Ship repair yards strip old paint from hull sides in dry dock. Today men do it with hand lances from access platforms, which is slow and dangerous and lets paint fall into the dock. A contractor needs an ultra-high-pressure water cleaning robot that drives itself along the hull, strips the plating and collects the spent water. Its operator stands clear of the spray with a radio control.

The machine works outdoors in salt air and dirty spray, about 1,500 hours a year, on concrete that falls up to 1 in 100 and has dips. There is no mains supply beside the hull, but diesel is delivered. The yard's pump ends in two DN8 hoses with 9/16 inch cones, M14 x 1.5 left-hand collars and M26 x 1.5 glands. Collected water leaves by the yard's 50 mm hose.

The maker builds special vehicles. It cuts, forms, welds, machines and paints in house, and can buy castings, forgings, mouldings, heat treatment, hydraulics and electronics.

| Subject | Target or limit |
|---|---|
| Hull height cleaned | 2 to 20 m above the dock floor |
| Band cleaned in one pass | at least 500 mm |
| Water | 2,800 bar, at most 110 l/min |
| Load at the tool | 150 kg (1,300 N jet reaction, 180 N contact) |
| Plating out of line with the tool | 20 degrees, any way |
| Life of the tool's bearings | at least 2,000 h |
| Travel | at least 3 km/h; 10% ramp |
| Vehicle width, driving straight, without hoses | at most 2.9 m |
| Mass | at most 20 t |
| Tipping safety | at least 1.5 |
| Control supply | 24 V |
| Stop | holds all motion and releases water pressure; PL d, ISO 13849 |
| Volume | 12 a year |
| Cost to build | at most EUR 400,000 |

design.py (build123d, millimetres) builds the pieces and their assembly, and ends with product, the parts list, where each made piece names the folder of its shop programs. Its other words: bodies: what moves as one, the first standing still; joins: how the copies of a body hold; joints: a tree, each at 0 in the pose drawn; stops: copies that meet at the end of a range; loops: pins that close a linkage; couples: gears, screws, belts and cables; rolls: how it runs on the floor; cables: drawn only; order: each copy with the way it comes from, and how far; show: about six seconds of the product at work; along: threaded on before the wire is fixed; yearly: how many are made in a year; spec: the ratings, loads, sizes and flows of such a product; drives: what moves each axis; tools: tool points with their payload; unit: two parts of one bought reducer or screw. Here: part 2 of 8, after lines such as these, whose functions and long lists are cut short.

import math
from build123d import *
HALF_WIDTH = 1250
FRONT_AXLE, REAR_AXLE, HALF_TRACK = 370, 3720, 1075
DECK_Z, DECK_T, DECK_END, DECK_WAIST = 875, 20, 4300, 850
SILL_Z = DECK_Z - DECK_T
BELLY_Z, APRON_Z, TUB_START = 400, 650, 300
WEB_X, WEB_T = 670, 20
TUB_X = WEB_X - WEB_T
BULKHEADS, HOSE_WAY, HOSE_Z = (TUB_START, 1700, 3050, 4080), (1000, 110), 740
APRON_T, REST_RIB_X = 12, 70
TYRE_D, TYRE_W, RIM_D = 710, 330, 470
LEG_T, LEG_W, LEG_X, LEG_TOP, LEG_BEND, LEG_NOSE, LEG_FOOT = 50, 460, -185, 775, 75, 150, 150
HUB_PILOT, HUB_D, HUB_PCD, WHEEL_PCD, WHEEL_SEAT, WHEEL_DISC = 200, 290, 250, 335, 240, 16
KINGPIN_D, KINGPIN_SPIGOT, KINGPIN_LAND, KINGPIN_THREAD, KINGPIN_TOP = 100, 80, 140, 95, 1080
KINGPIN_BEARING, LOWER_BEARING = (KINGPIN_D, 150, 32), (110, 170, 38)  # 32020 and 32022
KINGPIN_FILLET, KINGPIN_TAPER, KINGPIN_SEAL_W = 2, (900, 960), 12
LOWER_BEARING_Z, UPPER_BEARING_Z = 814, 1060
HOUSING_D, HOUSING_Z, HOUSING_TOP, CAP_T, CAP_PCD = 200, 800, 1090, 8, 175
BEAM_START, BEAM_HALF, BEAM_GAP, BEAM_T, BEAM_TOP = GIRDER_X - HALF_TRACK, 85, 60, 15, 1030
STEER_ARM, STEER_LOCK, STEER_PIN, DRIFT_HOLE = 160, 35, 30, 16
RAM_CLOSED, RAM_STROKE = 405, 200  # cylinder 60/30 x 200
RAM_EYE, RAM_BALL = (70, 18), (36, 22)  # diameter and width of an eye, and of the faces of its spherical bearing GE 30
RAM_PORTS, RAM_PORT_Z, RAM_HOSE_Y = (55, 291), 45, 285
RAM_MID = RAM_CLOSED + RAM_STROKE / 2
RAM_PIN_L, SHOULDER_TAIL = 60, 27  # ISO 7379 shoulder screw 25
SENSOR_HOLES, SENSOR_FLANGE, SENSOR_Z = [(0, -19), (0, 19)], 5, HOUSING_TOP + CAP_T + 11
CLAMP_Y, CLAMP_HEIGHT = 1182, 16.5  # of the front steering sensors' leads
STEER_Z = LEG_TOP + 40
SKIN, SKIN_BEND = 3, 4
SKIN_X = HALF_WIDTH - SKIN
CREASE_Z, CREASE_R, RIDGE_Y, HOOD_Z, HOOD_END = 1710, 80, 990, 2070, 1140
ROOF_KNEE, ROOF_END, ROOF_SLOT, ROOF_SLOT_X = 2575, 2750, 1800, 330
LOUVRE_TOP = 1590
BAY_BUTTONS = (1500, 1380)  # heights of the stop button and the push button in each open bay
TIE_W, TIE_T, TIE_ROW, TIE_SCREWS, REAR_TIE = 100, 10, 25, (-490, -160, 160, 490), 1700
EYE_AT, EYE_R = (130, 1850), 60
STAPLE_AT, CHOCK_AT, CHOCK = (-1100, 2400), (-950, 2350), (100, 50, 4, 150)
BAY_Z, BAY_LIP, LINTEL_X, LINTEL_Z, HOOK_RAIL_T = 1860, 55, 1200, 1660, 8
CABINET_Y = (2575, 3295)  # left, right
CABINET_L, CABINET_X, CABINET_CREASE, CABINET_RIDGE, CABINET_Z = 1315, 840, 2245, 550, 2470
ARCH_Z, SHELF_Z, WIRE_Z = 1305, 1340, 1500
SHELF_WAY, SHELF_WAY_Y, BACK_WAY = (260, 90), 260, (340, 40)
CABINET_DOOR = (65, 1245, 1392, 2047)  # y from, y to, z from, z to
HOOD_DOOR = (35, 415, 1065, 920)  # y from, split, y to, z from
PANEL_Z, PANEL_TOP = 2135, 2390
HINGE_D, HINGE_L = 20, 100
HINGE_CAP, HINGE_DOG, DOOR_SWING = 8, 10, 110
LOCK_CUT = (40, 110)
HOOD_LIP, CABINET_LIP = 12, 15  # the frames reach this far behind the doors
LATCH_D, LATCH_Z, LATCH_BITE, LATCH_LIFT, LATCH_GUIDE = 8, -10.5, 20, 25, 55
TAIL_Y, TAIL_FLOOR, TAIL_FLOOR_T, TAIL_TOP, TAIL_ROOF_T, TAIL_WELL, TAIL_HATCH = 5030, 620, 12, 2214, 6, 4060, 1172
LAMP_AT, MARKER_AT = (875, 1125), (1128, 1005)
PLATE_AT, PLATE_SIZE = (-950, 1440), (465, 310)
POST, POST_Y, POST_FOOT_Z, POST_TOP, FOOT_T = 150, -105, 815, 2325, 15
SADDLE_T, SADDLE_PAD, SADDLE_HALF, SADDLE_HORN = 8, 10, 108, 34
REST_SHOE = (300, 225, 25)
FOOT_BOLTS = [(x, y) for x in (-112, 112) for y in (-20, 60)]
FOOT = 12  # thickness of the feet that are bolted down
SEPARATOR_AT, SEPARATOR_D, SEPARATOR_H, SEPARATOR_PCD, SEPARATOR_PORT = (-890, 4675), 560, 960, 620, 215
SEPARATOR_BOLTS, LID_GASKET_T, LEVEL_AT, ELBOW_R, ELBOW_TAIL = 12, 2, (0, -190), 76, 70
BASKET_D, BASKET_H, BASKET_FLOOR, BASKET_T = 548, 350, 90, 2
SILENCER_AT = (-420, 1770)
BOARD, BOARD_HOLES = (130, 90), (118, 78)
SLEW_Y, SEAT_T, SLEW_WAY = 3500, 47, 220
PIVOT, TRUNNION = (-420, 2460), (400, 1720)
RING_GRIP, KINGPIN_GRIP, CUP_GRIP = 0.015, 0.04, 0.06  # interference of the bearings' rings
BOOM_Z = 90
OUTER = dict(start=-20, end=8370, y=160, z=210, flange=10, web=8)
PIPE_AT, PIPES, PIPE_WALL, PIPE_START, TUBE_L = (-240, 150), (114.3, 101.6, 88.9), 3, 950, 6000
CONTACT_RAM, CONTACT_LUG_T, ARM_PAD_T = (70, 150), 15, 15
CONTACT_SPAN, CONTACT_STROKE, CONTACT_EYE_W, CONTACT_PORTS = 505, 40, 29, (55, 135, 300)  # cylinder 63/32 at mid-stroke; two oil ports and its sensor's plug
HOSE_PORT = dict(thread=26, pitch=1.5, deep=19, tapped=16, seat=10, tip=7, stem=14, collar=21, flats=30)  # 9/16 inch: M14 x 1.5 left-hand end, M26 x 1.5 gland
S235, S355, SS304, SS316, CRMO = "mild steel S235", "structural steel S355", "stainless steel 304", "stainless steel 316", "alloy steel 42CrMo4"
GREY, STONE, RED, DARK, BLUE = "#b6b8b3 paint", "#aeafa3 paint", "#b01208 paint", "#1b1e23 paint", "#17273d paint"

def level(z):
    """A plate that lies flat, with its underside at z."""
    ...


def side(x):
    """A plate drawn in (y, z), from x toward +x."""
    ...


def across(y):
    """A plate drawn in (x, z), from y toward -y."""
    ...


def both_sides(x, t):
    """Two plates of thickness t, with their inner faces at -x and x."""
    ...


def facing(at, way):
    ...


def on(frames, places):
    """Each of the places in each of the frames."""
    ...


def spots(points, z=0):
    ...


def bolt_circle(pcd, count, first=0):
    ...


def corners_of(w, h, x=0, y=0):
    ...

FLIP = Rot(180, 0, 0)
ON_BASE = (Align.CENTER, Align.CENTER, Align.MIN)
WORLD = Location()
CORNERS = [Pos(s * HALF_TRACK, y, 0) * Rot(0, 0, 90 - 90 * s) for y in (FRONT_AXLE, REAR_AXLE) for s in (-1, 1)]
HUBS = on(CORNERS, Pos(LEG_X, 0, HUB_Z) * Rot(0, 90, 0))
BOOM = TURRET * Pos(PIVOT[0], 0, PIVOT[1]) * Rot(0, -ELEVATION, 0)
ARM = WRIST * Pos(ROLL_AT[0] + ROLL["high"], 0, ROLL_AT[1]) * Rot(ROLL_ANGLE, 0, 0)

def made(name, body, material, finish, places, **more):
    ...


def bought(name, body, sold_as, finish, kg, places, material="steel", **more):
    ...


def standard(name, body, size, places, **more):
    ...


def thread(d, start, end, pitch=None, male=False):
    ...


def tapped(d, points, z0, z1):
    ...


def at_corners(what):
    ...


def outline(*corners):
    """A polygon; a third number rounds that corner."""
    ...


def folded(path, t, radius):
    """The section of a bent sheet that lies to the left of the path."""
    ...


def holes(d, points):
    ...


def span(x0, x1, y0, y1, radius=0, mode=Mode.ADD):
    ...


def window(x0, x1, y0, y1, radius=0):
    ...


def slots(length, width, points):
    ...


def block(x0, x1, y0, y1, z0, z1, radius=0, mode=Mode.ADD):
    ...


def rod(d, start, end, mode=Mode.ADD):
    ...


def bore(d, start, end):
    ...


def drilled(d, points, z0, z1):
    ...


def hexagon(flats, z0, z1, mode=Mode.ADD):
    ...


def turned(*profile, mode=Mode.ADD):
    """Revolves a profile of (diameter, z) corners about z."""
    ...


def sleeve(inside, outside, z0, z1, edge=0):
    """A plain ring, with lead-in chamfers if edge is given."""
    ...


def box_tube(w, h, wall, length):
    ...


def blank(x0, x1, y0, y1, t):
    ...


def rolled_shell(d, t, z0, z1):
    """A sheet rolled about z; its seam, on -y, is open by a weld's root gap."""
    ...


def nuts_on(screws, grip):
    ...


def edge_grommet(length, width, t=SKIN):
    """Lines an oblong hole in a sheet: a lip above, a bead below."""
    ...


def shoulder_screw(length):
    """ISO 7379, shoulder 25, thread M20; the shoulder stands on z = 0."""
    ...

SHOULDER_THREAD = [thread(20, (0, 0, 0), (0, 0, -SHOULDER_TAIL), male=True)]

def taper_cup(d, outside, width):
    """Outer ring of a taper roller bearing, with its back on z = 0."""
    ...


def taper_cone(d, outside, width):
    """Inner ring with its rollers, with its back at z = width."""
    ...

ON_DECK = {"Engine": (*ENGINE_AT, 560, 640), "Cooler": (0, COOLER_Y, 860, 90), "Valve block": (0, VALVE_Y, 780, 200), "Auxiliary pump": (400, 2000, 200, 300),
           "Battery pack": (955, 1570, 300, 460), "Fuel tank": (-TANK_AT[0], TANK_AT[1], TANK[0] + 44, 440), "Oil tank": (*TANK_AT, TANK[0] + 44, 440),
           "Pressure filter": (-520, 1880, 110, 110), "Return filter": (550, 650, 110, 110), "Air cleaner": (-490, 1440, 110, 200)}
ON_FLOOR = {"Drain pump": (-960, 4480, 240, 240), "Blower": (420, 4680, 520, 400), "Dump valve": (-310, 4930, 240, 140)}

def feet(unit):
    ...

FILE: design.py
def make_kingpin():
    foot, spigot, relief = LEG_TOP - LEG_T + 8, KINGPIN_SPIGOT - 0.2, UPPER_BEARING_Z - 6
    lower, upper = LOWER_BEARING[0] + KINGPIN_GRIP, KINGPIN_D + KINGPIN_GRIP
    with BuildPart() as pin:
        turned((0, foot), (spigot - 2, foot), (spigot, foot + 1), (spigot, LEG_TOP), (KINGPIN_LAND, LEG_TOP), (KINGPIN_LAND, LOWER_BEARING_Z - 1), (KINGPIN_LAND - 2, LOWER_BEARING_Z),
               (lower, LOWER_BEARING_Z, KINGPIN_FILLET), (lower, KINGPIN_TAPER[0]), (upper, KINGPIN_TAPER[1]), (upper, relief - 1), (KINGPIN_D - 2, relief), (KINGPIN_THREAD - 4, relief),
               (KINGPIN_THREAD - 4, relief + 5), (KINGPIN_THREAD, relief + 5), (KINGPIN_THREAD, KINGPIN_TOP - 1.5), (KINGPIN_THREAD - 3, KINGPIN_TOP), (0, KINGPIN_TOP))
    return pin.part


def make_kingpin_cup():
    return taper_cup(*KINGPIN_BEARING)


def make_kingpin_cone():
    return taper_cone(*KINGPIN_BEARING)


def make_lower_cup():
    return taper_cup(*LOWER_BEARING)


def make_lower_cone():
    return taper_cone(*LOWER_BEARING)


def make_kingpin_seal():
    return sleeve(KINGPIN_LAND, LOWER_BEARING[1], 0, KINGPIN_SEAL_W)


def make_kingpin_nut():
    with BuildPart() as nut:
        turned((KINGPIN_THREAD, 0), (113, 0), (125, 4), (125, 17), (KINGPIN_THREAD, 17))
        with PolarLocations(62.5, 4):
            Box(8, 10, 17, align=ON_BASE, mode=Mode.SUBTRACT)
    return nut.part


def make_kingpin_cap():
    with BuildPart() as cap:
        with BuildSketch():
            Circle(HOUSING_D / 2)
            holes(9, bolt_circle(CAP_PCD, 4))
            holes(24, [(0, 0)])
            holes(4, SENSOR_HOLES)
        extrude(amount=CAP_T)
    return cap.part


def flanged_sensor():
    with BuildPart() as sensor:
        turned((0, 0), (48, 0), (48, SENSOR_FLANGE), (28, SENSOR_FLANGE), (28, 20, 3), (0, 20))
        rod(11, (0, 0, 11), (-32, 0, 11))  # M12 plug
        drilled(4.5, SENSOR_HOLES, 0, SENSOR_FLANGE)
    return sensor.part


def make_angle_sensor():
    return flanged_sensor()


def make_inclinometer():
    return flanged_sensor()


def make_hub_motor():
    with BuildPart() as motor:
        turned((0, -135), (150, -135, 10), (150, -100), (190, -100, 10), (190, -LEG_T), (HUB_PILOT - 0.2, -LEG_T), (HUB_PILOT - 0.2, 0), (HUB_D, 0), (HUB_D, 30), (180, 30), (180, 150),
               (230, 150), (230, 290), (0, 290))
        for y in (-35, 35):
            rod(32, (0, y, -135), (0, y, -150))  # oil ports
        drilled(16, bolt_circle(HUB_PCD, 8), 0, 28)
    return motor.part


def make_hub_drum():
    with BuildPart() as drum:
        turned((180.1, 32), (HUB_D, 32), (HUB_D, WHEEL_SEAT - 25), (380, WHEEL_SEAT - 25), (380, WHEEL_SEAT), (HUB_D, WHEEL_SEAT), (HUB_D, 345, 15), (0, 345), (0, 290.05), (230.1, 290.05),
               (230.1, 149.95), (180.1, 149.95))
        drilled(20, bolt_circle(WHEEL_PCD, 8), WHEEL_SEAT - 25, WHEEL_SEAT)
    return drum.part


def make_wheel():
    near, far, disc = -LEG_X - TYRE_W / 2, -LEG_X + TYRE_W / 2, WHEEL_SEAT + WHEEL_DISC
    with BuildPart() as wheel:
        turned((RIM_D - 30, near), (RIM_D, near), (RIM_D, far), (RIM_D - 30, far), (RIM_D - 30, disc), (HUB_D + 0.4, disc), (HUB_D + 0.4, WHEEL_SEAT), (RIM_D - 30, WHEEL_SEAT))
        drilled(22, bolt_circle(WHEEL_PCD, 8), WHEEL_SEAT, disc)
    return wheel.part


def make_tyre():
    near, far = -LEG_X - TYRE_W / 2, -LEG_X + TYRE_W / 2
    with BuildPart() as tyre:
        turned((RIM_D, near), (TYRE_D, near + 6, 30), (TYRE_D, far - 6, 30), (RIM_D, far))
    return tyre.part


def ram_eye(x, neck):
    """An eye at x, on a flat neck; its bearing is drawn as part of it"""
    for d, wide in (RAM_EYE, RAM_BALL):
        rod(d, (x, -wide / 2, 0), (x, wide / 2, 0))
    block(*sorted((x, x + neck)), -RAM_EYE[1] / 2, RAM_EYE[1] / 2, -18, 18)
    bore(STEER_PIN, (x, -RAM_BALL[1], 0), (x, RAM_BALL[1], 0))


def make_ram_barrel():
    """Cylinder 60/30 x 200: its rear pin lies along y, and the rod points to +x."""
    with BuildPart() as barrel:
        rod(70, (38, 0, 0), (RAM_CLOSED - 52, 0, 0))
        ram_eye(0, 40)
        for x in RAM_PORTS:
            rod(25, (x, 0, 20), (x, 0, RAM_PORT_Z))  # G 3/8 ports
        bore(60, (51, 0, 0), (91 + RAM_STROKE, 0, 0))
        bore(30.1, (91, 0, 0), (RAM_CLOSED, 0, 0))
    return barrel.part


def make_ram_rod():
    with BuildPart() as piston:
        rod(59.9, (51, 0, 0), (91, 0, 0))
        rod(30, (91, 0, 0), (RAM_CLOSED - 48, 0, 0))
        ram_eye(RAM_CLOSED, -50)
    return piston.part


def make_ram_screw():
    return shoulder_screw(RAM_PIN_L)


LOWER_SEATS, UPPER_SEATS = on(CORNERS, level(LOWER_BEARING_Z + LOWER_BEARING[2]) * FLIP), on(CORNERS, level(UPPER_BEARING_Z - KINGPIN_BEARING[2]))
HUB_DRIVE = "wheel drive: piston motor 35/18 cm3 with automatic shift, planetary gearbox 50:1, self-releasing spring brake, speed sensor, 150 kN radial"
# At the moment limit a rear wheel bears 8.3 t on a level floor, and 12.5 t when a dip takes all load off another wheel
WHEEL = "heavy-duty wheel 710 x 330 with solid cast polyurethane tyre, 14 t at 6 km/h"
RAM = "hydraulic cylinder 60/30 x 200, eyes with sealed PTFE-lined spherical bearings GE 30, 250 bar"
RAMS = on(CORNERS, Pos(-RAM_MID, STEER_ARM, STEER_Z) * Rot(-90, 0, 0))
made("Wheel leg", at_corners("leg"), "structural steel S460N", GREY, CORNERS)
made("Kingpin", at_corners("leg"), S355, "steel", CORNERS)
bought("Kingpin cup", "chassis", "taper roller bearing 32020, 100 x 150 x 32", "ground steel", 0.7, UPPER_SEATS)
bought("Kingpin cone", at_corners("leg"), "taper roller bearing 32020, 100 x 150 x 32", "ground steel", 1.2, UPPER_SEATS)
bought("Lower cup", "chassis", "taper roller bearing 32022, 110 x 170 x 38", "ground steel", 1.1, LOWER_SEATS)
bought("Lower cone", at_corners("leg"), "taper roller bearing 32022, 110 x 170 x 38", "ground steel", 1.95, LOWER_SEATS)
bought("Kingpin seal", "chassis", "rotary shaft seal 140 x 170 x 12", "black rubber", 0.14, on(CORNERS, level(HOUSING_Z + 1)), "rubber NBR")
bought("Kingpin nut", at_corners("leg"), "shaft nut M95 x 2 with locking insert, size KM19", "steel", 0.6, on(CORNERS, level(UPPER_BEARING_Z)), threads=[thread(KINGPIN_THREAD, (0, 0, 0), (0, 0, 17), 2)])
made("Kingpin cap", "chassis", S235, GREY, on(CORNERS, level(HOUSING_TOP)))
standard("Cap screw", "chassis", "ISO4017 M8x20", on(CORNERS, spots(bolt_circle(CAP_PCD, 4), HOUSING_TOP + CAP_T)))
bought("Hub motor", at_corners("leg"), HUB_DRIVE, DARK, 62, HUBS, threads=tapped(16, bolt_circle(HUB_PCD, 8), 0, 28))
bought("Hub drum", at_corners("wheel"), HUB_DRIVE, BLUE, 58, HUBS, threads=tapped(20, bolt_circle(WHEEL_PCD, 8), WHEEL_SEAT, WHEEL_SEAT - 25))
standard("Hub bolt", at_corners("leg"), "ISO4017 M16x75", on(HUBS, on(spots(bolt_circle(HUB_PCD, 8), -LEG_T), FLIP)))
bought("Wheel", at_corners("wheel"), WHEEL, "black paint", 62, HUBS)
bought("Tyre", at_corners("wheel"), WHEEL, "black rubber", 90, HUBS, "polyurethane rubber")
standard("Wheel bolt", at_corners("wheel"), "ISO4017 M20x40", on(HUBS, spots(bolt_circle(WHEEL_PCD, 8), WHEEL_SEAT + WHEEL_DISC)))
bought("Ram barrel", at_corners("barrel"), RAM, BLUE, 4.9, RAMS)
bought("Ram rod", at_corners("rod"), RAM, "chrome", 3, on(RAMS, Pos(RAM_STROKE / 2, 0, 0)))
CONTACT_PINS = on(ARM, [Pos(CONTACT_RAM[0] + x, CONTACT_RAM[1], -RAM_PIN_L / 2) for x in (0, CONTACT_SPAN)])
bought("Ram screw", ["fork", "arm"], "shoulder screw 25 x 60, M20, ISO 7379, 12.9, zinc flake", "zinc steel", 0.41, CONTACT_PINS, threads=SHOULDER_THREAD)
standard("Sensor magnet", at_corners("leg"), "MAGNET 16x14", on(CORNERS, level(KINGPIN_TOP)))
bought("Angle sensor", "chassis", "touchless magnetic angle sensor 24 V, CAN, IP69", "black plastic", 0.06, on(CORNERS, level(HOUSING_TOP + CAP_T)), "PBT-GF30")


# ---------------------------------------------------------------- front hood

def slope(y, below=0):
    """Height of the hood's slope at y."""
    return CREASE_Z + (HOOD_Z - CREASE_Z) * y / RIDGE_Y - below


HOOD_BENDS = (SKIN_BEND, CREASE_R - SKIN)
TIE_HOLES = [(x, y) for y in (-TIE_ROW, TIE_ROW) for x in TIE_SCREWS]
TIES = [Pos(0, 0, z) * across(SKIN + TIE_T) for z in (DECK_Z + TIE_W / 2, LOUVRE_TOP)] + [Pos(0, y, HOOD_Z - SKIN - TIE_T) for y in (HOOD_END, REAR_TIE)]
PLATE_SCREWS = corners_of(PLATE_SIZE[0] - 30, PLATE_SIZE[1] - 30, *PLATE_AT)
SILENCER_SCREWS = corners_of(130, 800, *SILENCER_AT)


def make_hood_frame():
    """The side of the engine house; the lifting eye grows out of it."""
    (y, z), r = EYE_AT, EYE_R
    with BuildPart() as frame:
        with BuildSketch():
            add(outline((0, DECK_Z), (ROOF_END, DECK_Z), (ROOF_END, BAY_Z), (ROOF_KNEE, HOOD_Z), (RIDGE_Y, HOOD_Z), (y + 2 * r, slope(y + 2 * r), 20), (y + r - 10, z + r, r - 10),
                        (y - r + 10, z + r, r - 10), (0, CREASE_Z - 50)))
            add(outline((220, DECK_Z + 70, 40), (HOOD_END - 60, DECK_Z + 70, 40), (HOOD_END - 60, BAY_Z, 40), (750, BAY_Z, 40), (220, slope(220, 120), 40)), mode=Mode.SUBTRACT)
            window(HOOD_END + 60, ROOF_END - 70, DECK_Z + 70, BAY_Z - 60, 40)
            window(FRONT_AXLE - BEAM_HALF, FRONT_AXLE + BEAM_HALF, DECK_Z, BEAM_TOP)
            holes(50, [EYE_AT])
            holes(80, [(80, 1195)])  # the lamps' leads
        extrude(amount=WEB_T)
    return frame.part


def make_hood_tie():
    with BuildPart() as tie:
        with BuildSketch():
            Rectangle(2 * TUB_X, TIE_W)
            holes(8, TIE_HOLES)
        extrude(amount=TIE_T)
    return tie.part


def make_louvre_panel():
    with BuildPart() as panel:
        with BuildSketch():
            span(1 - TUB_X, TUB_X - 1, SILL_Z + 1, LOUVRE_TOP - 2)
            slots(100, 12, [(s * x, z) for s in (-1, 1) for x in range(140, 600, 140) for z in range(1050, 1500, 60)])
            holes(9, [(x, z) for x in TIE_SCREWS for z in (DECK_Z + TIE_W / 2 - TIE_ROW, LOUVRE_TOP - TIE_ROW)])
        extrude(amount=SKIN)
    return panel.part


def make_nose_cover():
    half = (TIE_SCREWS[3] - TIE_SCREWS[2]) / 2
    with BuildPart() as cover:
        extrude(Plane.YZ * folded([(HOOD_END - 2, HOOD_Z), (RIDGE_Y, HOOD_Z), (0, CREASE_Z), (0, LOUVRE_TOP + 2)], SKIN, HOOD_BENDS), amount=TUB_X / 2 - 2, both=True)
        for x in (-half, half):
            bore(9, (x, 0, LOUVRE_TOP + TIE_ROW), (x, SKIN, LOUVRE_TOP + TIE_ROW))
            drilled(9, [(x, HOOD_END - TIE_ROW)], HOOD_Z - SKIN, HOOD_Z)
    return cover.part


def make_engine_roof():
    with BuildPart() as roof:
        extrude(Plane.YZ * folded([(ROOF_END, BAY_Z), (ROOF_KNEE, HOOD_Z), (HOOD_END + 2, HOOD_Z)], SKIN, SKIN_BEND), amount=TUB_X - 2, both=True)
        block(-ROOF_SLOT_X, ROOF_SLOT_X, ROOF_SLOT, ROOF_END + 100, BAY_Z - 20, HOOD_Z, 30, Mode.SUBTRACT)  # the lift cylinder lies in here when the boom is down
        drilled(9, [(x, y + TIE_ROW) for x in TIE_SCREWS for y in (HOOD_END, REAR_TIE)], HOOD_Z - SKIN, HOOD_Z)
        drilled(6.6, SILENCER_SCREWS, HOOD_Z - SKIN, HOOD_Z)
        drilled(90, [(SILENCER_AT[0], SILENCER_AT[1] + 550)], HOOD_Z - SKIN, HOOD_Z)
    return roof.part


def wing(s):
    """The front and top of a side cabinet; s is -1 on the left."""
    with BuildPart() as cover:
        extrude(Plane.YZ.offset(s * WEB_X) * folded([(HOOD_END, HOOD_Z), (RIDGE_Y, HOOD_Z), (0, CREASE_Z), (0, SILL_Z)], SKIN, HOOD_BENDS), amount=s * (SKIN_X - WEB_X))
        for d, x, z in [(13, s * LAMP_AT[0], LAMP_AT[1]), (13, s * MARKER_AT[0], MARKER_AT[1])] + [(5.5, x, z) for x, z in PLATE_SCREWS if s < 0]:
            bore(d, (x, 0, z), (x, SKIN, z))
    return cover.part


def make_left_wing():
    return wing(-1)


def make_right_wing():
    return wing(1)


def make_wing_back():
    with BuildPart() as wall:
        block(0, SKIN_X - WEB_X, DECK_Z, HOOD_Z - SKIN, 0, SKIN)
        drilled(22.3, [((SKIN_X - WEB_X) / 2, z) for z in BAY_BUTTONS], 0, SKIN)
    return wall.part


def make_wing_side():
    start, _, end, foot = HOOD_DOOR
    with BuildPart() as frame:
        with BuildSketch():
            add(outline((0, SILL_Z), (HOOD_END, SILL_Z), (HOOD_END, HOOD_Z), (RIDGE_Y, HOOD_Z), (0, CREASE_Z, CREASE_R)))
            add(outline((start + 15, foot + HOOD_LIP, 8), (end - 15, foot + HOOD_LIP, 8), (end - 15, slope(RIDGE_Y, 58), 8), (RIDGE_Y, slope(RIDGE_Y, 58)), (start + 15, slope(start + 15, 58), 8)), mode=Mode.SUBTRACT)
        extrude(amount=SKIN)
    return frame.part


def make_name_plate():
    with BuildPart() as plate:
        with BuildSketch():
            with Locations(PLATE_AT):
                RectangleRounded(*PLATE_SIZE, 5)
            holes(5.5, PLATE_SCREWS)
        extrude(amount=SKIN)
    return plate.part


def bay_roof(length):
    with BuildPart() as roof:
        extrude(folded([(HALF_WIDTH, BAY_Z - BAY_LIP), (HALF_WIDTH, BAY_Z), (WEB_X, BAY_Z)], SKIN, SKIN_BEND), amount=length)
    return roof.part


def make_left_bay_roof():
    return bay_roof(CABINET_Y[0] - HOOD_END)


def make_right_bay_roof():
    return bay_roof(CABINET_Y[1] - HOOD_END)


HOOKS = [(y, LINTEL_Z + 45) for y in range(1620, 2550, 440)]


def make_hook_rail():
    with BuildPart() as rail:
        with BuildSketch():
            span(HOOD_END, CABINET_Y[0], LINTEL_Z, BAY_Z - SKIN)
            holes(8, HOOKS)
        extrude(amount=HOOK_RAIL_T)
    return rail.part


def make_cable_clamp():
    with BuildPart() as clamp:
        block(-15, 15, -18, 18, 0, 3)
        block(-15, 15, -14, 14, 3, 30, 3)
        bore(8, (-15, 0, CLAMP_HEIGHT), (15, 0, CLAMP_HEIGHT))
    return clamp.part


def make_hose_hook():
    with BuildPart() as hook:
        rod(8, (0, 0, 0), (0, 0, -HOOK_RAIL_T))
        extrude(Plane.YZ * outline((15, 0), (-65, 0, 14), (-65, 36, 14), (-30, 36), (-30, 30), (-59, 30, 8), (-59, 6, 8), (15, 6)), amount=12, both=True)
    return hook.part


def make_lashing_staple():
    with BuildPart() as staple:
        with Locations(Pos(0, 0, 6) * Rot(90, 0, 0)):
            Torus(24, 6)
        split(bisect_by=Plane.XY.offset(3))
        block(-55, 55, -25, 25, 0, 8, 12)
    return staple.part


def make_bay_chock():
    return box_tube(*CHOCK)


def make_work_lamp():
    with BuildPart() as lamp:
        block(-92, 92, -58, 58, 15, 80, 25)
        block(-80, 80, -46, 46, 74, 80, 15, Mode.SUBTRACT)
        turned((0, -22), (12, -22), (12, 0), (60, 0), (60, 15), (0, 15))
    return lamp.part


def make_work_lamp_lens():
    with BuildPart() as lens:
        block(-80, 80, -46, 46, 74, 84, 15)
    return lens.part


def make_marker_lamp():
    with BuildPart() as lamp:
        turned((0, -22), (12, -22), (12, 0), (46, 0), (46, 26, 16), (0, 26))
    return lamp.part


STUD = [thread(12, (0, 0, 0), (0, 0, -22), male=True)]
LAMPS = [across(0) * Pos(s * LAMP_AT[0], LAMP_AT[1]) for s in (-1, 1)]
MARKERS = [across(0) * Pos(s * MARKER_AT[0], MARKER_AT[1]) for s in (-1, 1)]
made("Hood frame", "chassis", S355, GREY, both_sides(TUB_X, WEB_T))
made("Hood tie", "chassis", S235, GREY, TIES)
made("Louvre panel", "chassis", S235, GREY, across(SKIN))
made("Nose cover", "chassis", S235, GREY, [Pos(s * TUB_X / 2, 0, 0) for s in (-1, 1)])
made("Engine roof", "chassis", S235, GREY, WORLD)
standard("Hood screw", "chassis", "ISO7380 M8x12", [tie * Pos(x, y, TIE_T + SKIN) for tie, used in zip(TIES, (TIE_HOLES[:4], TIE_HOLES, TIE_HOLES, TIE_HOLES[4:])) for x, y in used])
made("Left wing", "chassis", S235, GREY, WORLD)
made("Right wing", "chassis", S235, GREY, WORLD)
made("Wing back", "chassis", S235, GREY, [Pos(x, 0, 0) * across(HOOD_END) for x in (-SKIN_X, WEB_X)])
made("Wing side", "chassis", S235, GREY, both_sides(SKIN_X, SKIN))
made("Name plate", "chassis", SS304, "#85827e paint", across(0))
made("Left bay roof", "chassis", S235, GREY, Pos(0, HOOD_END, 0) * Rot(0, 0, 180) * across(0))
made("Right bay roof", "chassis", S235, GREY, across(CABINET_Y[1]))
made("Hook rail", "chassis", S235, GREY, side(-LINTEL_X))
bought("Lashing staple", "chassis", "weld-on lashing staple on a plate 110 x 50", "#6f716c paint", 0.4, [Pos(*STAPLE_AT, z) for z in (DECK_Z, BAY_Z)], S235)
made("Bay chock", "chassis", S235, GREY, side(CHOCK_AT[0]) * Pos(CHOCK_AT[1], DECK_Z + CHOCK[1] / 2))
bought("Cable clamp", "chassis", "cable clamp 8 mm on a weld plate, DIN 3015", "black plastic", 0.06, [side(-TUB_X) * Pos(CLAMP_Y, SENSOR_Z), side(TUB_X) * Pos(CLAMP_Y, SENSOR_Z) * FLIP], S235)
bought("Hose hook", "chassis", "screw-in hose hook, M8", "black paint", 0.15, on(side(-LINTEL_X), on(spots(HOOKS), Rot(0, 180, 0))), threads=[thread(8, (0, 0, 0), (0, 0, -HOOK_RAIL_T), male=True)])
bought("Work lamp", "chassis", "LED work lamp 24 V 24 W, M12 stud", "#55585a paint", 0.9, LAMPS, "aluminium", threads=STUD)
bought("Work lamp lens", "chassis", "LED work lamp 24 V 24 W, M12 stud", "white plastic", 0.15, LAMPS, "PC")
bought("Marker lamp", "chassis", "amber LED marker lamp 24 V 1 W, M12 stud", "#c8721a plastic", 0.05, MARKERS, "PC", threads=STUD)


# ---------------------------------------------------------------- boom rest

def foot_plate(hole):
    with BuildPart() as plate:
        with BuildSketch():
            add(outline((-140, -POST_Y), (-140, POST_Y, 10), (140, POST_Y, 10), (140, -POST_Y)))
            holes(hole, FOOT_BOLTS)
            holes(20, [(0, 0)])  # drain
        extrude(amount=FOOT_T)
    return plate.part


def make_rest_shelf():
    return foot_plate(12)


def make_rest_foot():
    return foot_plate(14)


def make_rest_rib():
    top = POST_FOOT_Z - FOOT_T
    with BuildPart() as rib:
        extrude(outline((0, top), (-190, top), (-170, APRON_Z + 10, 110), (0, APRON_Z + 10)), amount=APRON_T)
    return rib.part


def make_rest_post():
    return box_tube(POST, POST, 6, POST_TOP - POST_FOOT_Z - FOOT_T)


def make_rest_gusset():
    with BuildPart() as gusset:
        extrude(outline((POST / 2, 0), (135, 0), (135, 15), (POST / 2 + 8, 250), (POST / 2, 250)), amount=SADDLE_T)
    return gusset.part


def make_rest_saddle():
    """Its horns lead the boom's shoe in, and hold it across."""
    tip = SADDLE_HALF + SADDLE_HORN
    with BuildPart() as saddle:
        extrude(folded([(-tip, SADDLE_HORN), (-SADDLE_HALF, 0), (SADDLE_HALF, 0), (tip, SADDLE_HORN)], SADDLE_T, 10), amount=85, both=True)
    return saddle.part


def make_rest_pad():
    return blank(-80, 80, -80, 80, SADDLE_PAD)


def make_rest_shoe():
    length, wide, t = REST_SHOE
    with BuildPart() as shoe:
        block(-length / 2, length / 2, -wide / 2, wide / 2, 0, t, 20)
    return shoe.part


REST = Pos(0, POST_Y, POST_FOOT_Z + FOOT_T)
made("Rest shelf", "chassis", S235, GREY, REST * level(-2 * FOOT_T))
made("Rest rib", "chassis", S235, GREY, both_sides(REST_RIB_X, APRON_T))
made("Rest foot", "chassis", S235, STONE, REST * level(-FOOT_T))
made("Rest post", "chassis", S235, STONE, REST)
made("Rest gusset", "chassis", S235, STONE, on(REST * Pos(0, -58, 0), [Rot(0, 0, turn) * across(SADDLE_T / 2) for turn in (0, 180)]))
made("Rest saddle", "chassis", S235, STONE, Pos(0, POST_Y, POST_TOP) * across(0))
made("Rest pad", "chassis", "rubber NR", "#8f9088 rubber", Pos(0, POST_Y, POST_TOP + SADDLE_T))
made("Rest shoe", "outer boom", S235, STONE, BOOM * Pos(SLEW_Y - PIVOT[0] - POST_Y, 0, BOOM_Z - OUTER["z"] - REST_SHOE[2]))
standard("Rest bolt", "chassis", "ISO4017 M12x30", on(REST, spots(FOOT_BOLTS)))


# ---------------------------------------------------------------- tall cabinets (y from their front wall)

CABINET_W = SKIN_X - CABINET_X - SKIN
CABINET_TOP = [(CABINET_L, CABINET_Z), (CABINET_RIDGE, CABINET_Z), (0, CABINET_CREASE)]
ROOF_STUD = (-150, 720)
LONG_PANEL = [(CABINET_DOOR[0], PANEL_Z), (810, PANEL_Z), (810, PANEL_TOP), (545, PANEL_TOP), (CABINET_DOOR[0], 2200)]
LONG_PANEL_SCREWS = [(90, PANEL_Z + 20), (790, PANEL_Z + 20), (790, PANEL_TOP - 20), (550, PANEL_TOP - 20)]
SHORT_PANEL = (872, CABINET_DOOR[1], PANEL_Z, PANEL_TOP)
SHORT_PANEL_SCREWS = [(y, z) for y in (SHORT_PANEL[0] + 20, SHORT_PANEL[1] - 20) for z in (PANEL_Z + 20, PANEL_TOP - 20)]
CONTROLS = {"Controller": (380, 1780, 230, 140), "Radio receiver": (980, 1850, 150, 90), "Safety relay": (700, 1920, 180, 120)}  # y, z and screw pitches on the inner wall
BOARD_AT = (720, 1650)


def make_cabinet_shell():
    with BuildPart() as shell:
        extrude(Plane.YZ * folded([*CABINET_TOP, (0, DECK_Z)], SKIN, SKIN_BEND), amount=CABINET_W / 2, both=True)
        drilled(13, [ROOF_STUD], CABINET_Z - SKIN, CABINET_Z)
    return shell.part


def make_cabinet_side():
    start, end, foot, top = CABINET_DOOR
    with BuildPart() as frame:
        with BuildSketch():
            add(outline(*CABINET_TOP, (0, SILL_Z), (60, SILL_Z), (60, ARCH_Z - 120, 20), (135, ARCH_Z, 20), (end - 10, ARCH_Z, 10), (end - 10, SILL_Z), (CABINET_L, SILL_Z)))
            window(start + CABINET_LIP, end - CABINET_LIP, foot + CABINET_LIP, top - CABINET_LIP, 8)
            window(420, 770, PANEL_Z + 40, PANEL_TOP - 90, 8)
            window(SHORT_PANEL[0] + 40, end - 40, PANEL_Z + 40, PANEL_TOP - 40, 8)
            holes(5.5, LONG_PANEL_SCREWS + SHORT_PANEL_SCREWS)
        extrude(amount=SKIN)
    return frame.part


def make_cabinet_wall():
    with BuildPart() as wall:
        with BuildSketch():
            add(outline(*CABINET_TOP, (0, DECK_Z), (CABINET_L, DECK_Z)))
            for y in (REAR_AXLE - front for front in CABINET_Y):  # the rear beam passes through one arch, the wiring through the other
                window(y - 135, y + BEAM_HALF + 5, DECK_Z - 50, ARCH_Z - 150, 30)
            holes(5.5, [p for y, z, w, h in CONTROLS.values() for p in corners_of(w, h, y, z)])
            holes(4.5, corners_of(*BOARD_HOLES, *BOARD_AT))
        extrude(amount=SKIN)
    return wall.part


def make_cabinet_back():
    with BuildPart() as wall:
        with BuildSketch():
            span(-CABINET_W / 2, CABINET_W / 2, DECK_Z, CABINET_Z - SKIN)
            slots(*BACK_WAY, [(0, WIRE_Z)])
        extrude(amount=SKIN)
    return wall.part


def make_cabinet_shelf():
    with BuildPart() as shelf:
        with BuildSketch():
            span(-CABINET_W / 2, CABINET_W / 2, SKIN, CABINET_L - SKIN)
            slots(*SHELF_WAY, [(0, SHELF_WAY_Y)])  # cable entry
        extrude(amount=SKIN)
    return shelf.part


def make_shelf_grommet():
    return edge_grommet(*SHELF_WAY)


def make_back_grommet():
    return edge_grommet(*BACK_WAY)


def make_long_panel():
    with BuildPart() as panel:
        with BuildSketch():
            add(outline(*[(*p, 4) for p in LONG_PANEL]))
            holes(5.5, LONG_PANEL_SCREWS)
        extrude(amount=SKIN)
    return panel.part


def make_short_panel():
    with BuildPart() as panel:
        with BuildSketch():
            span(*SHORT_PANEL, 4)
            holes(5.5, SHORT_PANEL_SCREWS)
        extrude(amount=SKIN)
    return panel.part


def make_beacon():
    with BuildPart() as beacon:
        turned((0, -22), (12, -22), (12, 0), (50, 0), (50, 10), (24, 10), (24, 65), (76, 65), (76, 150, 26), (0, 150))
    return beacon.part


def make_stub_aerial():
    with BuildPart() as aerial:
        turned((0, -22), (12, -22), (12, 0), (34, 0), (30, 60, 10), (0, 60))
    return aerial.part


def make_whip_aerial():
    with BuildPart() as aerial:
        turned((0, -22), (12, -22), (12, 0), (28, 0), (28, 25), (18, 30), (16, 180, 5), (0, 180))
    return aerial.part


def on_cabinets(x, t):
    return [Pos(0, y, 0) * place for y, place in zip(CABINET_Y, both_sides(x, t))]


CABINETS = [Pos(s * (SKIN_X - CABINET_W / 2), y, 0) for s, y in zip((-1, 1), CABINET_Y)]
ROOF_STUDS = on(CABINETS, Pos(*ROOF_STUD, CABINET_Z))
made("Cabinet shell", "chassis", S235, GREY, CABINETS)
made("Cabinet side", "chassis", S235, GREY, on_cabinets(SKIN_X, SKIN))
made("Cabinet wall", "chassis", S235, GREY, on_cabinets(CABINET_X, SKIN))
made("Cabinet back", "chassis", S235, GREY, on(CABINETS, across(CABINET_L)))
made("Cabinet shelf", "chassis", S235, GREY, on(CABINETS, level(SHELF_Z)))
made("Long panel", "chassis", S235, RED, on_cabinets(HALF_WIDTH, SKIN))
made("Short panel", "chassis", S235, RED, on_cabinets(HALF_WIDTH, SKIN))
standard("Panel screw", "chassis", "ISO7380 M5x16", [facing((s * (HALF_WIDTH + SKIN), front + y, z), (s, 0, 0)) for s, front in zip((-1, 1), CABINET_Y) for y, z in LONG_PANEL_SCREWS + SHORT_PANEL_SCREWS]
         + on(across(0), spots(PLATE_SCREWS, SKIN)))
standard("Panel lock nut", "chassis", "ISO7040 M5", nuts_on("Panel screw", 2 * SKIN))
bought("Shelf grommet", "chassis", "oblong rubber grommet 260 x 90, 3 mm panel", "black rubber", 0.05, on(CABINETS, Pos(0, SHELF_WAY_Y, SHELF_Z)), "rubber EPDM")
bought("Back grommet", "chassis", "oblong rubber grommet 340 x 40, 3 mm panel", "black rubber", 0.06, on(CABINETS, across(CABINET_L) * Pos(0, WIRE_Z)), "rubber EPDM")
bought("Stub aerial", "chassis", "stub aerial 2.4 GHz, M12 stud", "black plastic", 0.06, ROOF_STUDS[0], "ABS", threads=STUD)
bought("Beacon", "chassis", "amber LED beacon 24 V 6 W, M12 stud", "#d07a1c plastic", 0.3, ROOF_STUDS[1], "PC", threads=STUD)


# ---------------------------------------------------------------- doors

DOOR_SPLIT = (CABINET_DOOR[0] + CABINET_DOOR[1]) / 2
HOOD_LOCK, CABINET_LOCK = (HOOD_DOOR[1] + 70, 1360), (DOOR_SPLIT + 70, 1700)
LATCH_DROPS = (HOOD_LOCK[1] - HOOD_DOOR[3] - HOOD_LIP + LATCH_BITE, CABINET_LOCK[1] - CABINET_DOOR[2] - CABINET_LIP + LATCH_BITE)
HINGE_REACH = math.sqrt(SKIN * (HINGE_D - SKIN))  # from a door's edge to its hinge's axis


def lock_cut(at):
    with Locations(at):
        RectangleRounded(*LOCK_CUT, 3, mode=Mode.SUBTRACT)


def make_small_hood_door():
    start, split, _, foot = HOOD_DOOR
    with BuildPart() as door:
        extrude(outline((start, foot, 4), (split - 3, foot, 4), (split - 3, slope(split, 45), 4), (start, slope(start, 45), 30)), amount=SKIN)
    return door.part


def make_large_hood_door():
    _, split, end, foot = HOOD_DOOR
    with BuildPart() as door:
        with BuildSketch():
            add(outline((split + 3, foot, 4), (end, foot, 4), (end, slope(RIDGE_Y, 45), 4), (RIDGE_Y, slope(RIDGE_Y, 45)), (split + 3, slope(split, 45), 4)))
            lock_cut(HOOD_LOCK)
        extrude(amount=SKIN)
    return door.part


def make_cabinet_door():
    with BuildPart() as door:
        block(CABINET_DOOR[0], DOOR_SPLIT - 2, *CABINET_DOOR[2:], 0, SKIN, 4)
    return door.part


def make_cabinet_lock_door():
    with BuildPart() as door:
        with BuildSketch():
            span(DOOR_SPLIT + 2, *CABINET_DOOR[1:], 4)
            lock_cut(CABINET_LOCK)
        extrude(amount=SKIN)
    return door.part


def hinge_dog(middle, half, z0, z1):
    """A sector of the knuckle; the two halves' dogs meet when the door is open."""
    with BuildSketch(Plane.XZ.rotated((0, 0, middle - half))) as section:
        span(6.05, HINGE_D / 2, z0, z1)
    revolve(section.sketch, Axis.Z, 2 * half)

def make_hinge_pin():
    """Its cap screw sets the friction, and keeps the door from being lifted."""
    top = HINGE_L / 2
    with BuildPart() as half:
        turned((0, -top), (HINGE_D, -top, 8), (HINGE_D, -HINGE_DOG), (12, -HINGE_DOG), (12, top - HINGE_CAP), (HINGE_D, top - HINGE_CAP), (HINGE_D, top, 5), (0, top))
        hexagon(6, top - 4, top, Mode.SUBTRACT)
        hinge_dog(180, 135 - DOOR_SWING, -HINGE_DOG, 0)
    return half.part


def make_hinge_socket():
    with BuildPart() as half:
        add(sleeve(12.1, HINGE_D, 0, HINGE_L / 2 - HINGE_CAP))
        hinge_dog(0, 45, -HINGE_DOG, 0)
        block(HINGE_REACH, HINGE_D, SKIN - HINGE_D / 2, HINGE_D / 2 - SKIN, 0, HINGE_L / 2 - 10)  # its tail lies on the door
    return half.part


def make_door_lock():
    """A swing handle that snaps into its cut-out, and lifts a latch rod."""
    w, h = LOCK_CUT[0] / 2 - 0.1, LOCK_CUT[1] / 2 - 0.1
    with BuildPart() as lock:
        block(-26, 26, -66, 66, 0, 8, 10)
        block(-12, 12, -55, 30, 8, 18, 6)
        rod(26, (0, 44, 8), (0, 44, 20))
        block(-w, w, -h, h, -20, 0, 3)
        block(-w - 0.6, w + 0.6, -20, 20, -SKIN - 4, -SKIN)
        bore(LATCH_D + 0.2, (0, -h, LATCH_Z), (0, LATCH_LIFT, LATCH_Z))
    return lock.part


def latch_rod(drop):
    """Its foot stands behind the frame's lower lip, and its collar on the guide."""
    with BuildPart() as latch:
        turned((0, -drop), (LATCH_D - 4, -drop), (LATCH_D, 5 - drop), (LATCH_D, 0), (0, 0))
        rod(LATCH_D + 5, (0, 0, LATCH_GUIDE - drop), (0, 0, LATCH_GUIDE + 6 - drop))
    return latch.part


def make_hood_latch():
    return latch_rod(LATCH_DROPS[0])


def make_cabinet_latch():
    return latch_rod(LATCH_DROPS[1])


def make_latch_guide():
    with BuildPart() as guide:
        block(-12, 12, LATCH_Z + SKIN, 7, -20, 0)
        drilled(LATCH_D + 0.3, [(0, 0)], -20, 0)
    return guide.part


def make_door_tab():
    """Reaches behind the locked door, which so keeps its neighbour shut."""
    return blank(-25, 25, -150, 150, SKIN)


# Each door: its name, side, the y of its hinged edge, whether the hinges lie before (-1) or behind it, and their heights
DOORS = [(f"{hand} {name}", s, y, edge, heights) for hand, s, front in zip(("left", "right"), (-1, 1), CABINET_Y) for name, y, edge, heights in (
    ("small hood door", HOOD_DOOR[0], -1, (1035, 1515)), ("large hood door", HOOD_DOOR[2], 1, (1035, 1915)),
    ("cabinet door", front + CABINET_DOOR[0], -1, (1485, 1925)), ("cabinet lock door", front + CABINET_DOOR[1], 1, (1485, 1925)))]
HINGES = [Pos(s * (HALF_WIDTH + HINGE_D / 2), y + edge * HINGE_REACH, z) * Rot(0, 0, -90 * edge) for _, s, y, edge, heights in DOORS for z in heights]
DOOR_NAMES = [door[0] for door in DOORS]
made("Small hood door", DOOR_NAMES[0::4], S235, RED, both_sides(HALF_WIDTH, SKIN))
made("Large hood door", DOOR_NAMES[1::4], S235, RED, both_sides(HALF_WIDTH, SKIN))
made("Cabinet door", DOOR_NAMES[2::4], S235, RED, on_cabinets(HALF_WIDTH, SKIN))
made("Cabinet lock door", DOOR_NAMES[3::4], S235, RED, on_cabinets(HALF_WIDTH, SKIN))
HINGE = "weld-on torque hinge with tail, 20 x 100, 3 Nm, captive pin, stop at 110 degrees"
bought("Hinge pin", "chassis", HINGE, "black paint", 0.16, HINGES, S235)
bought("Hinge socket", DOOR_NAMES, HINGE, "black paint", 0.12, HINGES, S235)
LOCKS = [Plane((s * (HALF_WIDTH + SKIN), y, z), (0, s, 0), (s, 0, 0)).location for s, front in zip((-1, 1), CABINET_Y) for y, z in (HOOD_LOCK, (front + CABINET_LOCK[0], CABINET_LOCK[1]))]
LATCHES, LATCH_NAMES = on(LOCKS, level(LATCH_Z) * Rot(-90, 0, 0)), [f"{door} latch" for door in DOOR_NAMES[1::2]]
bought("Door lock", DOOR_NAMES[1::2], "snap-in swing handle lock, cut-out 40 x 110", "black plastic", 0.16, LOCKS, "PA6")
bought("Hood latch", LATCH_NAMES[0::2], f"round latch rod 8 x {LATCH_DROPS[0]} with collar", "zinc steel", 0.18, LATCHES[0::2])
bought("Cabinet latch", LATCH_NAMES[1::2], f"round latch rod 8 x {LATCH_DROPS[1]} with collar", "zinc steel", 0.13, LATCHES[1::2])
bought("Latch guide", DOOR_NAMES[1::2], "weld-on guide for 8 mm rod", RED, 0.05, [latch * level(LATCH_GUIDE - drop) for latch, drop in zip(LATCHES, 2 * LATCH_DROPS)], S235)
made("Door tab", DOOR_NAMES[0::2], S235, RED,
     [wall * Pos(*at) for wall, front in zip(both_sides(SKIN_X, SKIN), CABINET_Y) for at in ((HOOD_DOOR[1], HOOD_LOCK[1]), (front + DOOR_SPLIT, CABINET_LOCK[1]))])


# ---------------------------------------------------------------- end cabinet, with the recovery gear

TAIL_STARTS = [y + CABINET_L for y in CABINET_Y]
TAIL_IN = TAIL_Y - SKIN
WHIP_AT = (-1200, 4920)
STOPS_AT = [(-1050, 1500), (1050, 1500)]
INLET_PITCH, INLET_HIGH, OUTLET_PITCH, INLET_WAY, HOSE_ANCHOR_T = 90, 85, 200, (190, 80), 15
DRAIN_AT, SUMP_AT, VACUUM_AT = (-960, 675), (-70, 160), (-100, 4670)
DUMP_AT, DUMP_PIPE, DRAIN_STUB, DIFFUSER_END = (-740, 4930), (33.7, -80, 40), (42.4, -70, 0), (-230, 0, 180)
WATER_WAY, WATER_WAY_AT, BLOWER_INLET, DUMP_TOP = (380, 70), (-90, 4965), 520, 215
DUMP_X, INLET_FACE = ON_FLOOR["Dump valve"][0], TAIL_Y + 2 - ON_FLOOR["Dump valve"][1]
DUMP_INLETS = [facing((s * INLET_PITCH / 2, INLET_FACE, INLET_HIGH), (0, 1, 0)) for s in (1, -1)]
DUMP_OUTLETS = [Pos(s * OUTLET_PITCH / 2, 0, DUMP_TOP) for s in (1, -1)]
LID_BOLTS, LID_Z = bolt_circle(SEPARATOR_PCD, SEPARATOR_BOLTS, 15), TAIL_ROOF_T + LID_GASKET_T


def make_tail_floor():
    with BuildPart() as floor:
        with BuildSketch():
            add(outline((-SKIN_X, TAIL_WELL), (-CABINET_X, TAIL_WELL), (-CABINET_X, DECK_END), (SKIN_X, DECK_END), (SKIN_X, TAIL_IN), (-SKIN_X, TAIL_IN)))
            holes(12, [p for unit in ON_FLOOR for p in feet(unit)])
            holes(DUMP_PIPE[0] + 0.3, [DUMP_AT])
        extrude(amount=TAIL_FLOOR_T)
    return floor.part


def make_tail_roof():
    with BuildPart() as roof:
        with BuildSketch():
            add(outline((-HALF_WIDTH, TAIL_STARTS[0]), (-CABINET_X, TAIL_STARTS[0]), (-CABINET_X, DECK_END), (CABINET_X, DECK_END), (CABINET_X, TAIL_STARTS[1]), (HALF_WIDTH, TAIL_STARTS[1]),
                        (HALF_WIDTH, TAIL_Y), (-HALF_WIDTH, TAIL_Y)))
            with Locations(SEPARATOR_AT):
                holes(SEPARATOR_D + 12, [(0, 0)])
                holes(6, LID_BOLTS)
            holes(13, [WHIP_AT])
            slots(300, 140, [VACUUM_AT])
            slots(*WATER_WAY, [WATER_WAY_AT])
        extrude(amount=TAIL_ROOF_T)
    return roof.part


def make_left_tail_side():
    start, foot = TAIL_STARTS[0], TAIL_FLOOR - TAIL_FLOOR_T
    with BuildPart() as wall:
        with BuildSketch():
            add(outline((start, TAIL_TOP), (start, HOUSING_Z), (TAIL_WELL - 40, HOUSING_Z, 20), (TAIL_WELL, foot), (TAIL_Y, foot), (TAIL_Y, TAIL_TOP)))
            add(outline((start + 30, TAIL_HATCH, 8), (start + 30, HOUSING_Z + 30, 8), (TAIL_WELL - 15, HOUSING_Z + 30, 30), (TAIL_WELL + 25, TAIL_FLOOR + 10, 8), (TAIL_Y - 30, TAIL_FLOOR + 10, 8),
                        (TAIL_Y - 30, TAIL_HATCH, 8)), mode=Mode.SUBTRACT)
        extrude(amount=SKIN)
    return wall.part


def make_right_tail_side():
    return blank(TAIL_STARTS[1], TAIL_Y, TAIL_FLOOR - TAIL_FLOOR_T, TAIL_TOP, SKIN)


def make_tail_front():
    with BuildPart() as wall:
        with BuildSketch():
            span(-CABINET_X - SKIN, CABINET_X, TAIL_FLOOR, TAIL_TOP)
            slots(*HOSE_WAY, [(0, HOSE_Z)])
        extrude(amount=SKIN)
    return wall.part


def make_hose_grommet():
    return edge_grommet(*HOSE_WAY)


def make_roof_grommet():
    return edge_grommet(*WATER_WAY, TAIL_ROOF_T)


def make_tail_return():
    return blank(TAIL_STARTS[0], DECK_END, DECK_Z, TAIL_TOP, SKIN)


def make_tail_back():
    with BuildPart() as wall:
        with BuildSketch():
            span(-SKIN_X, SKIN_X, TAIL_FLOOR - TAIL_FLOOR_T, TAIL_TOP)
            window(60, 800, TAIL_FLOOR + 10, TAIL_HATCH + 80, 8)  # the blower goes in and breathes out here
            holes(22.3, STOPS_AT)
            with Locations((DUMP_X, TAIL_FLOOR + INLET_HIGH)):
                RectangleRounded(*INLET_WAY, 8, mode=Mode.SUBTRACT)
            holes(60, [DRAIN_AT])
        extrude(amount=SKIN)
    return wall.part


def make_separator_shell():
    return rolled_shell(SEPARATOR_D, SKIN, -SEPARATOR_H, 0)


def lid_disc(t, *openings):
    with BuildPart() as disc:
        with BuildSketch():
            Circle(SEPARATOR_PCD / 2 + 20)
            for d, points in ((7, LID_BOLTS), *openings):
                holes(d, points)
        extrude(amount=t)
    return disc.part


def make_separator_flange():
    return lid_disc(TAIL_ROOF_T, (SEPARATOR_D - 2 * SKIN, [(0, 0)]))


def make_separator_gasket():
    return lid_disc(LID_GASKET_T, (SEPARATOR_D, [(0, 0)]))


def make_separator_lid():
    """The slurry comes in at the rim and whirls; the air leaves in the middle."""
    return lid_disc(TAIL_ROOF_T, (PIPES[2] - 2 * PIPE_WALL, [(0, 0), (0, SEPARATOR_PORT)]), (22.3, [LEVEL_AT]))


def make_separator_floor():
    with BuildPart() as floor:
        with BuildSketch():
            Circle(SEPARATOR_D / 2 + 3)
            holes(DRAIN_STUB[0] - 2 * PIPE_WALL, [SUMP_AT])
        extrude(amount=TAIL_ROOF_T)
    return floor.part


def stub(d, start, end):
    return sleeve(d - 2 * PIPE_WALL, d, start, end)


def make_drain_stub():
    return stub(*DRAIN_STUB)


def make_dump_pipe():
    return stub(*DUMP_PIPE)


def weld_elbow(tail):
    with BuildPart() as elbow:
        with BuildSketch():
            Circle(PIPES[2] / 2)
            Circle(PIPES[2] / 2 - PIPE_WALL, mode=Mode.SUBTRACT)
        revolve(axis=Axis((ELBOW_R, 0, 0), (0, 1, 0)), revolution_arc=90)
        if tail:
            extrude(elbow.faces().filter_by(Plane.YZ)[0], amount=tail)
    return elbow.part


def make_separator_elbow():
    return weld_elbow(ELBOW_TAIL)


def make_swirl_elbow():
    return weld_elbow(0)


def make_demister():
    """The air rises through a pad of wire mesh; high water floats a ball onto the seat under it. Pad and ball aren't drawn"""
    with BuildPart() as demister:
        turned((200, 0), (200, -220), (150, -220), (150, -380), (0, -380), (0, -377), (144, -377), (144, -220), (100, -220), (100, -217), (194, -217), (194, 0))
        with PolarLocations(75, 4), Locations((0, 0, -295)):
            Box(40, 70, 130, mode=Mode.SUBTRACT)
    return demister.part


def make_level_switch():
    with BuildPart() as switch:
        hexagon(32, 0, 14)
        turned((0, -480), (18, -480, 6), (18, -20), (22, -20), (22, 0), (26, 0), (26, 60), (0, 60))
    return switch.part


def make_basket_wall():
    return rolled_shell(BASKET_D, BASKET_T, 0, BASKET_H)


def make_basket_floor():
    """Keeps paint chips out of the drain."""
    with BuildPart() as floor:
        with BuildSketch():
            Circle(BASKET_D / 2 - BASKET_T)
            slots(80, 5, [(x, y) for x in range(-200, 201, 100) for y in range(-240, 241, 30) if math.hypot(abs(x) + 40, y) < BASKET_D / 2 - 15])
        extrude(amount=SKIN)
    return floor.part


def make_basket_bar():
    with BuildPart() as bar:
        with BuildSketch():
            Circle(BASKET_D / 2 - BASKET_T)
            Rectangle(BASKET_D, 30, mode=Mode.INTERSECT)
        extrude(amount=2 * TAIL_ROOF_T)
    return bar.part


def base_with_feet(unit):
    _, _, w, h = {**ON_DECK, **ON_FLOOR}[unit]
    block(-w / 2 - 20, w / 2 + 20, -h / 2 - 20, h / 2 + 20, 0, FOOT, 10)
    drilled(13.5, corners_of(w, h), 0, FOOT)


def make_drain_pump():
    with BuildPart() as pump:
        base_with_feet("Drain pump")
        for y in (-75, 75):
            rod(240, (0, y - 25, 210), (0, y + 25, 210))  # diaphragm chambers
            rod(44, (0, y, FOOT), (0, y, 390))
        rod(130, (0, -60, 210), (0, 60, 210))
        for z in (55, 390):
            rod(56, (0, -110, z), (0, 150, z))  # manifolds
    return pump.part


def make_blower():
    with BuildPart() as blower:
        base_with_feet("Blower")
        with BuildSketch(Plane.YZ.offset(-190)):
            with Locations((0, 225)):
                SlotOverall(440, 300, rotation=90)
        extrude(amount=380)
        rod(130, (190, 0, 290), (320, 0, 290))  # oil motor
        rod(PIPES[2], (0, 0, 400), (0, 0, BLOWER_INLET))  # inlet
        rod(150, (0, 100, 225), (0, 300, 225))  # silenced outlet
    return blower.part


def make_dump_valve():
    """The supply hoses screw straight into its body, which looks out through the tail's back. Its inside isn't drawn"""
    half, high = INLET_WAY[0] / 2 - 8, INLET_WAY[1] / 2 - 8
    with BuildPart() as valve:
        base_with_feet("Dump valve")
        block(-OUTLET_PITCH / 2 - 30, OUTLET_PITCH / 2 + 30, -45, 45, FOOT, DUMP_TOP, 6)
        block(-half, half, 0, INLET_FACE, INLET_HIGH - high, INLET_HIGH + high)
        rod(110, (0, 0, DUMP_TOP), (0, 0, 340))
        rod(60, (0, *DIFFUSER_END[1:]), DIFFUSER_END)  # the diffuser breaks the jet
        for mouth in DUMP_INLETS + DUMP_OUTLETS:
            add(mouth * cone_port(HOSE_PORT), mode=Mode.SUBTRACT)
    return valve.part


def make_hose_anchor():
    """Each supply hose's stocking is shackled to an eye, which takes the drag and checks the whip; the cone joints bear neither."""
    with BuildPart() as plate:
        with BuildSketch():
            span(-INLET_PITCH, INLET_PITCH, -150, 60, 25)
            holes(24, [(s * INLET_PITCH / 2, 28) for s in (-1, 1)])
        extrude(amount=HOSE_ANCHOR_T)
    return plate.part


def make_stop_button():
    with BuildPart() as button:
        turned((0, -47), (22, -47), (22, 0), (29.5, 0), (29.5, 11), (18, 11), (18, 20), (40, 20), (40, 39, 9), (0, 39))
    return button.part


def make_push_button():
    with BuildPart() as button:
        turned((0, -47), (22, -47), (22, 0), (29.5, 0), (29.5, 11), (23, 11), (23, 14, 2), (0, 14))
    return button.part


def make_panel_nut():
    with BuildPart() as nut:
        hexagon(30, 0, 7)
        bore(22, (0, 0, 0), (0, 0, 7))
    return nut.part


SEPARATOR = Pos(*SEPARATOR_AT, TAIL_TOP + TAIL_ROOF_T)
LID, SUMP = SEPARATOR * level(LID_Z), SEPARATOR * level(-SEPARATOR_H)
ELBOWS, ELBOW_END = on(LID, spots([(0, 0), (0, SEPARATOR_PORT)], TAIL_ROOF_T)), facing((ELBOW_R + ELBOW_TAIL, 0, ELBOW_R), (1, 0, 0))
LEVEL_SWITCH = LID * Pos(*LEVEL_AT, TAIL_ROOF_T)
WHIP = Pos(*WHIP_AT, TAIL_TOP + TAIL_ROOF_T)
TAIL_FITTINGS = [facing((x, TAIL_Y, z), (0, 1, 0)) for x, z in STOPS_AT]
BAY_STOPS, BAY_PUSHES = ([facing((s * (SKIN_X + WEB_X) / 2, HOOD_END, z), (0, 1, 0)) for s in (-1, 1)] for z in BAY_BUTTONS)
M22 = [thread(22, (0, 0, 0), (0, 0, -20), 1.5, True)]
made("Tail floor", "chassis", S235, GREY, level(TAIL_FLOOR - TAIL_FLOOR_T))
made("Tail roof", "chassis", S235, GREY, level(TAIL_TOP))
made("Left tail side", "chassis", S235, STONE, side(-HALF_WIDTH))
made("Right tail side", "chassis", S235, STONE, side(SKIN_X))
made("Tail front", "chassis", S235, GREY, across(DECK_END + SKIN))
bought("Hose grommet", "chassis", "oblong rubber grommet 1,000 x 110, 3 mm panel", "black rubber", 0.18, across(DECK_END) * Pos(0, HOSE_Z) * FLIP, "rubber EPDM")
made("Tail return", "chassis", S235, GREY, side(-CABINET_X - SKIN))
made("Tail back", "chassis", S235, STONE, across(TAIL_Y))
made("Separator shell", "chassis", SS304, SS304, SEPARATOR)
made("Separator flange", "chassis", SS304, SS304, SEPARATOR)
made("Separator gasket", "chassis", "cork", "cork", SEPARATOR * level(TAIL_ROOF_T))
made("Separator lid", "chassis", SS304, SS304, LID)
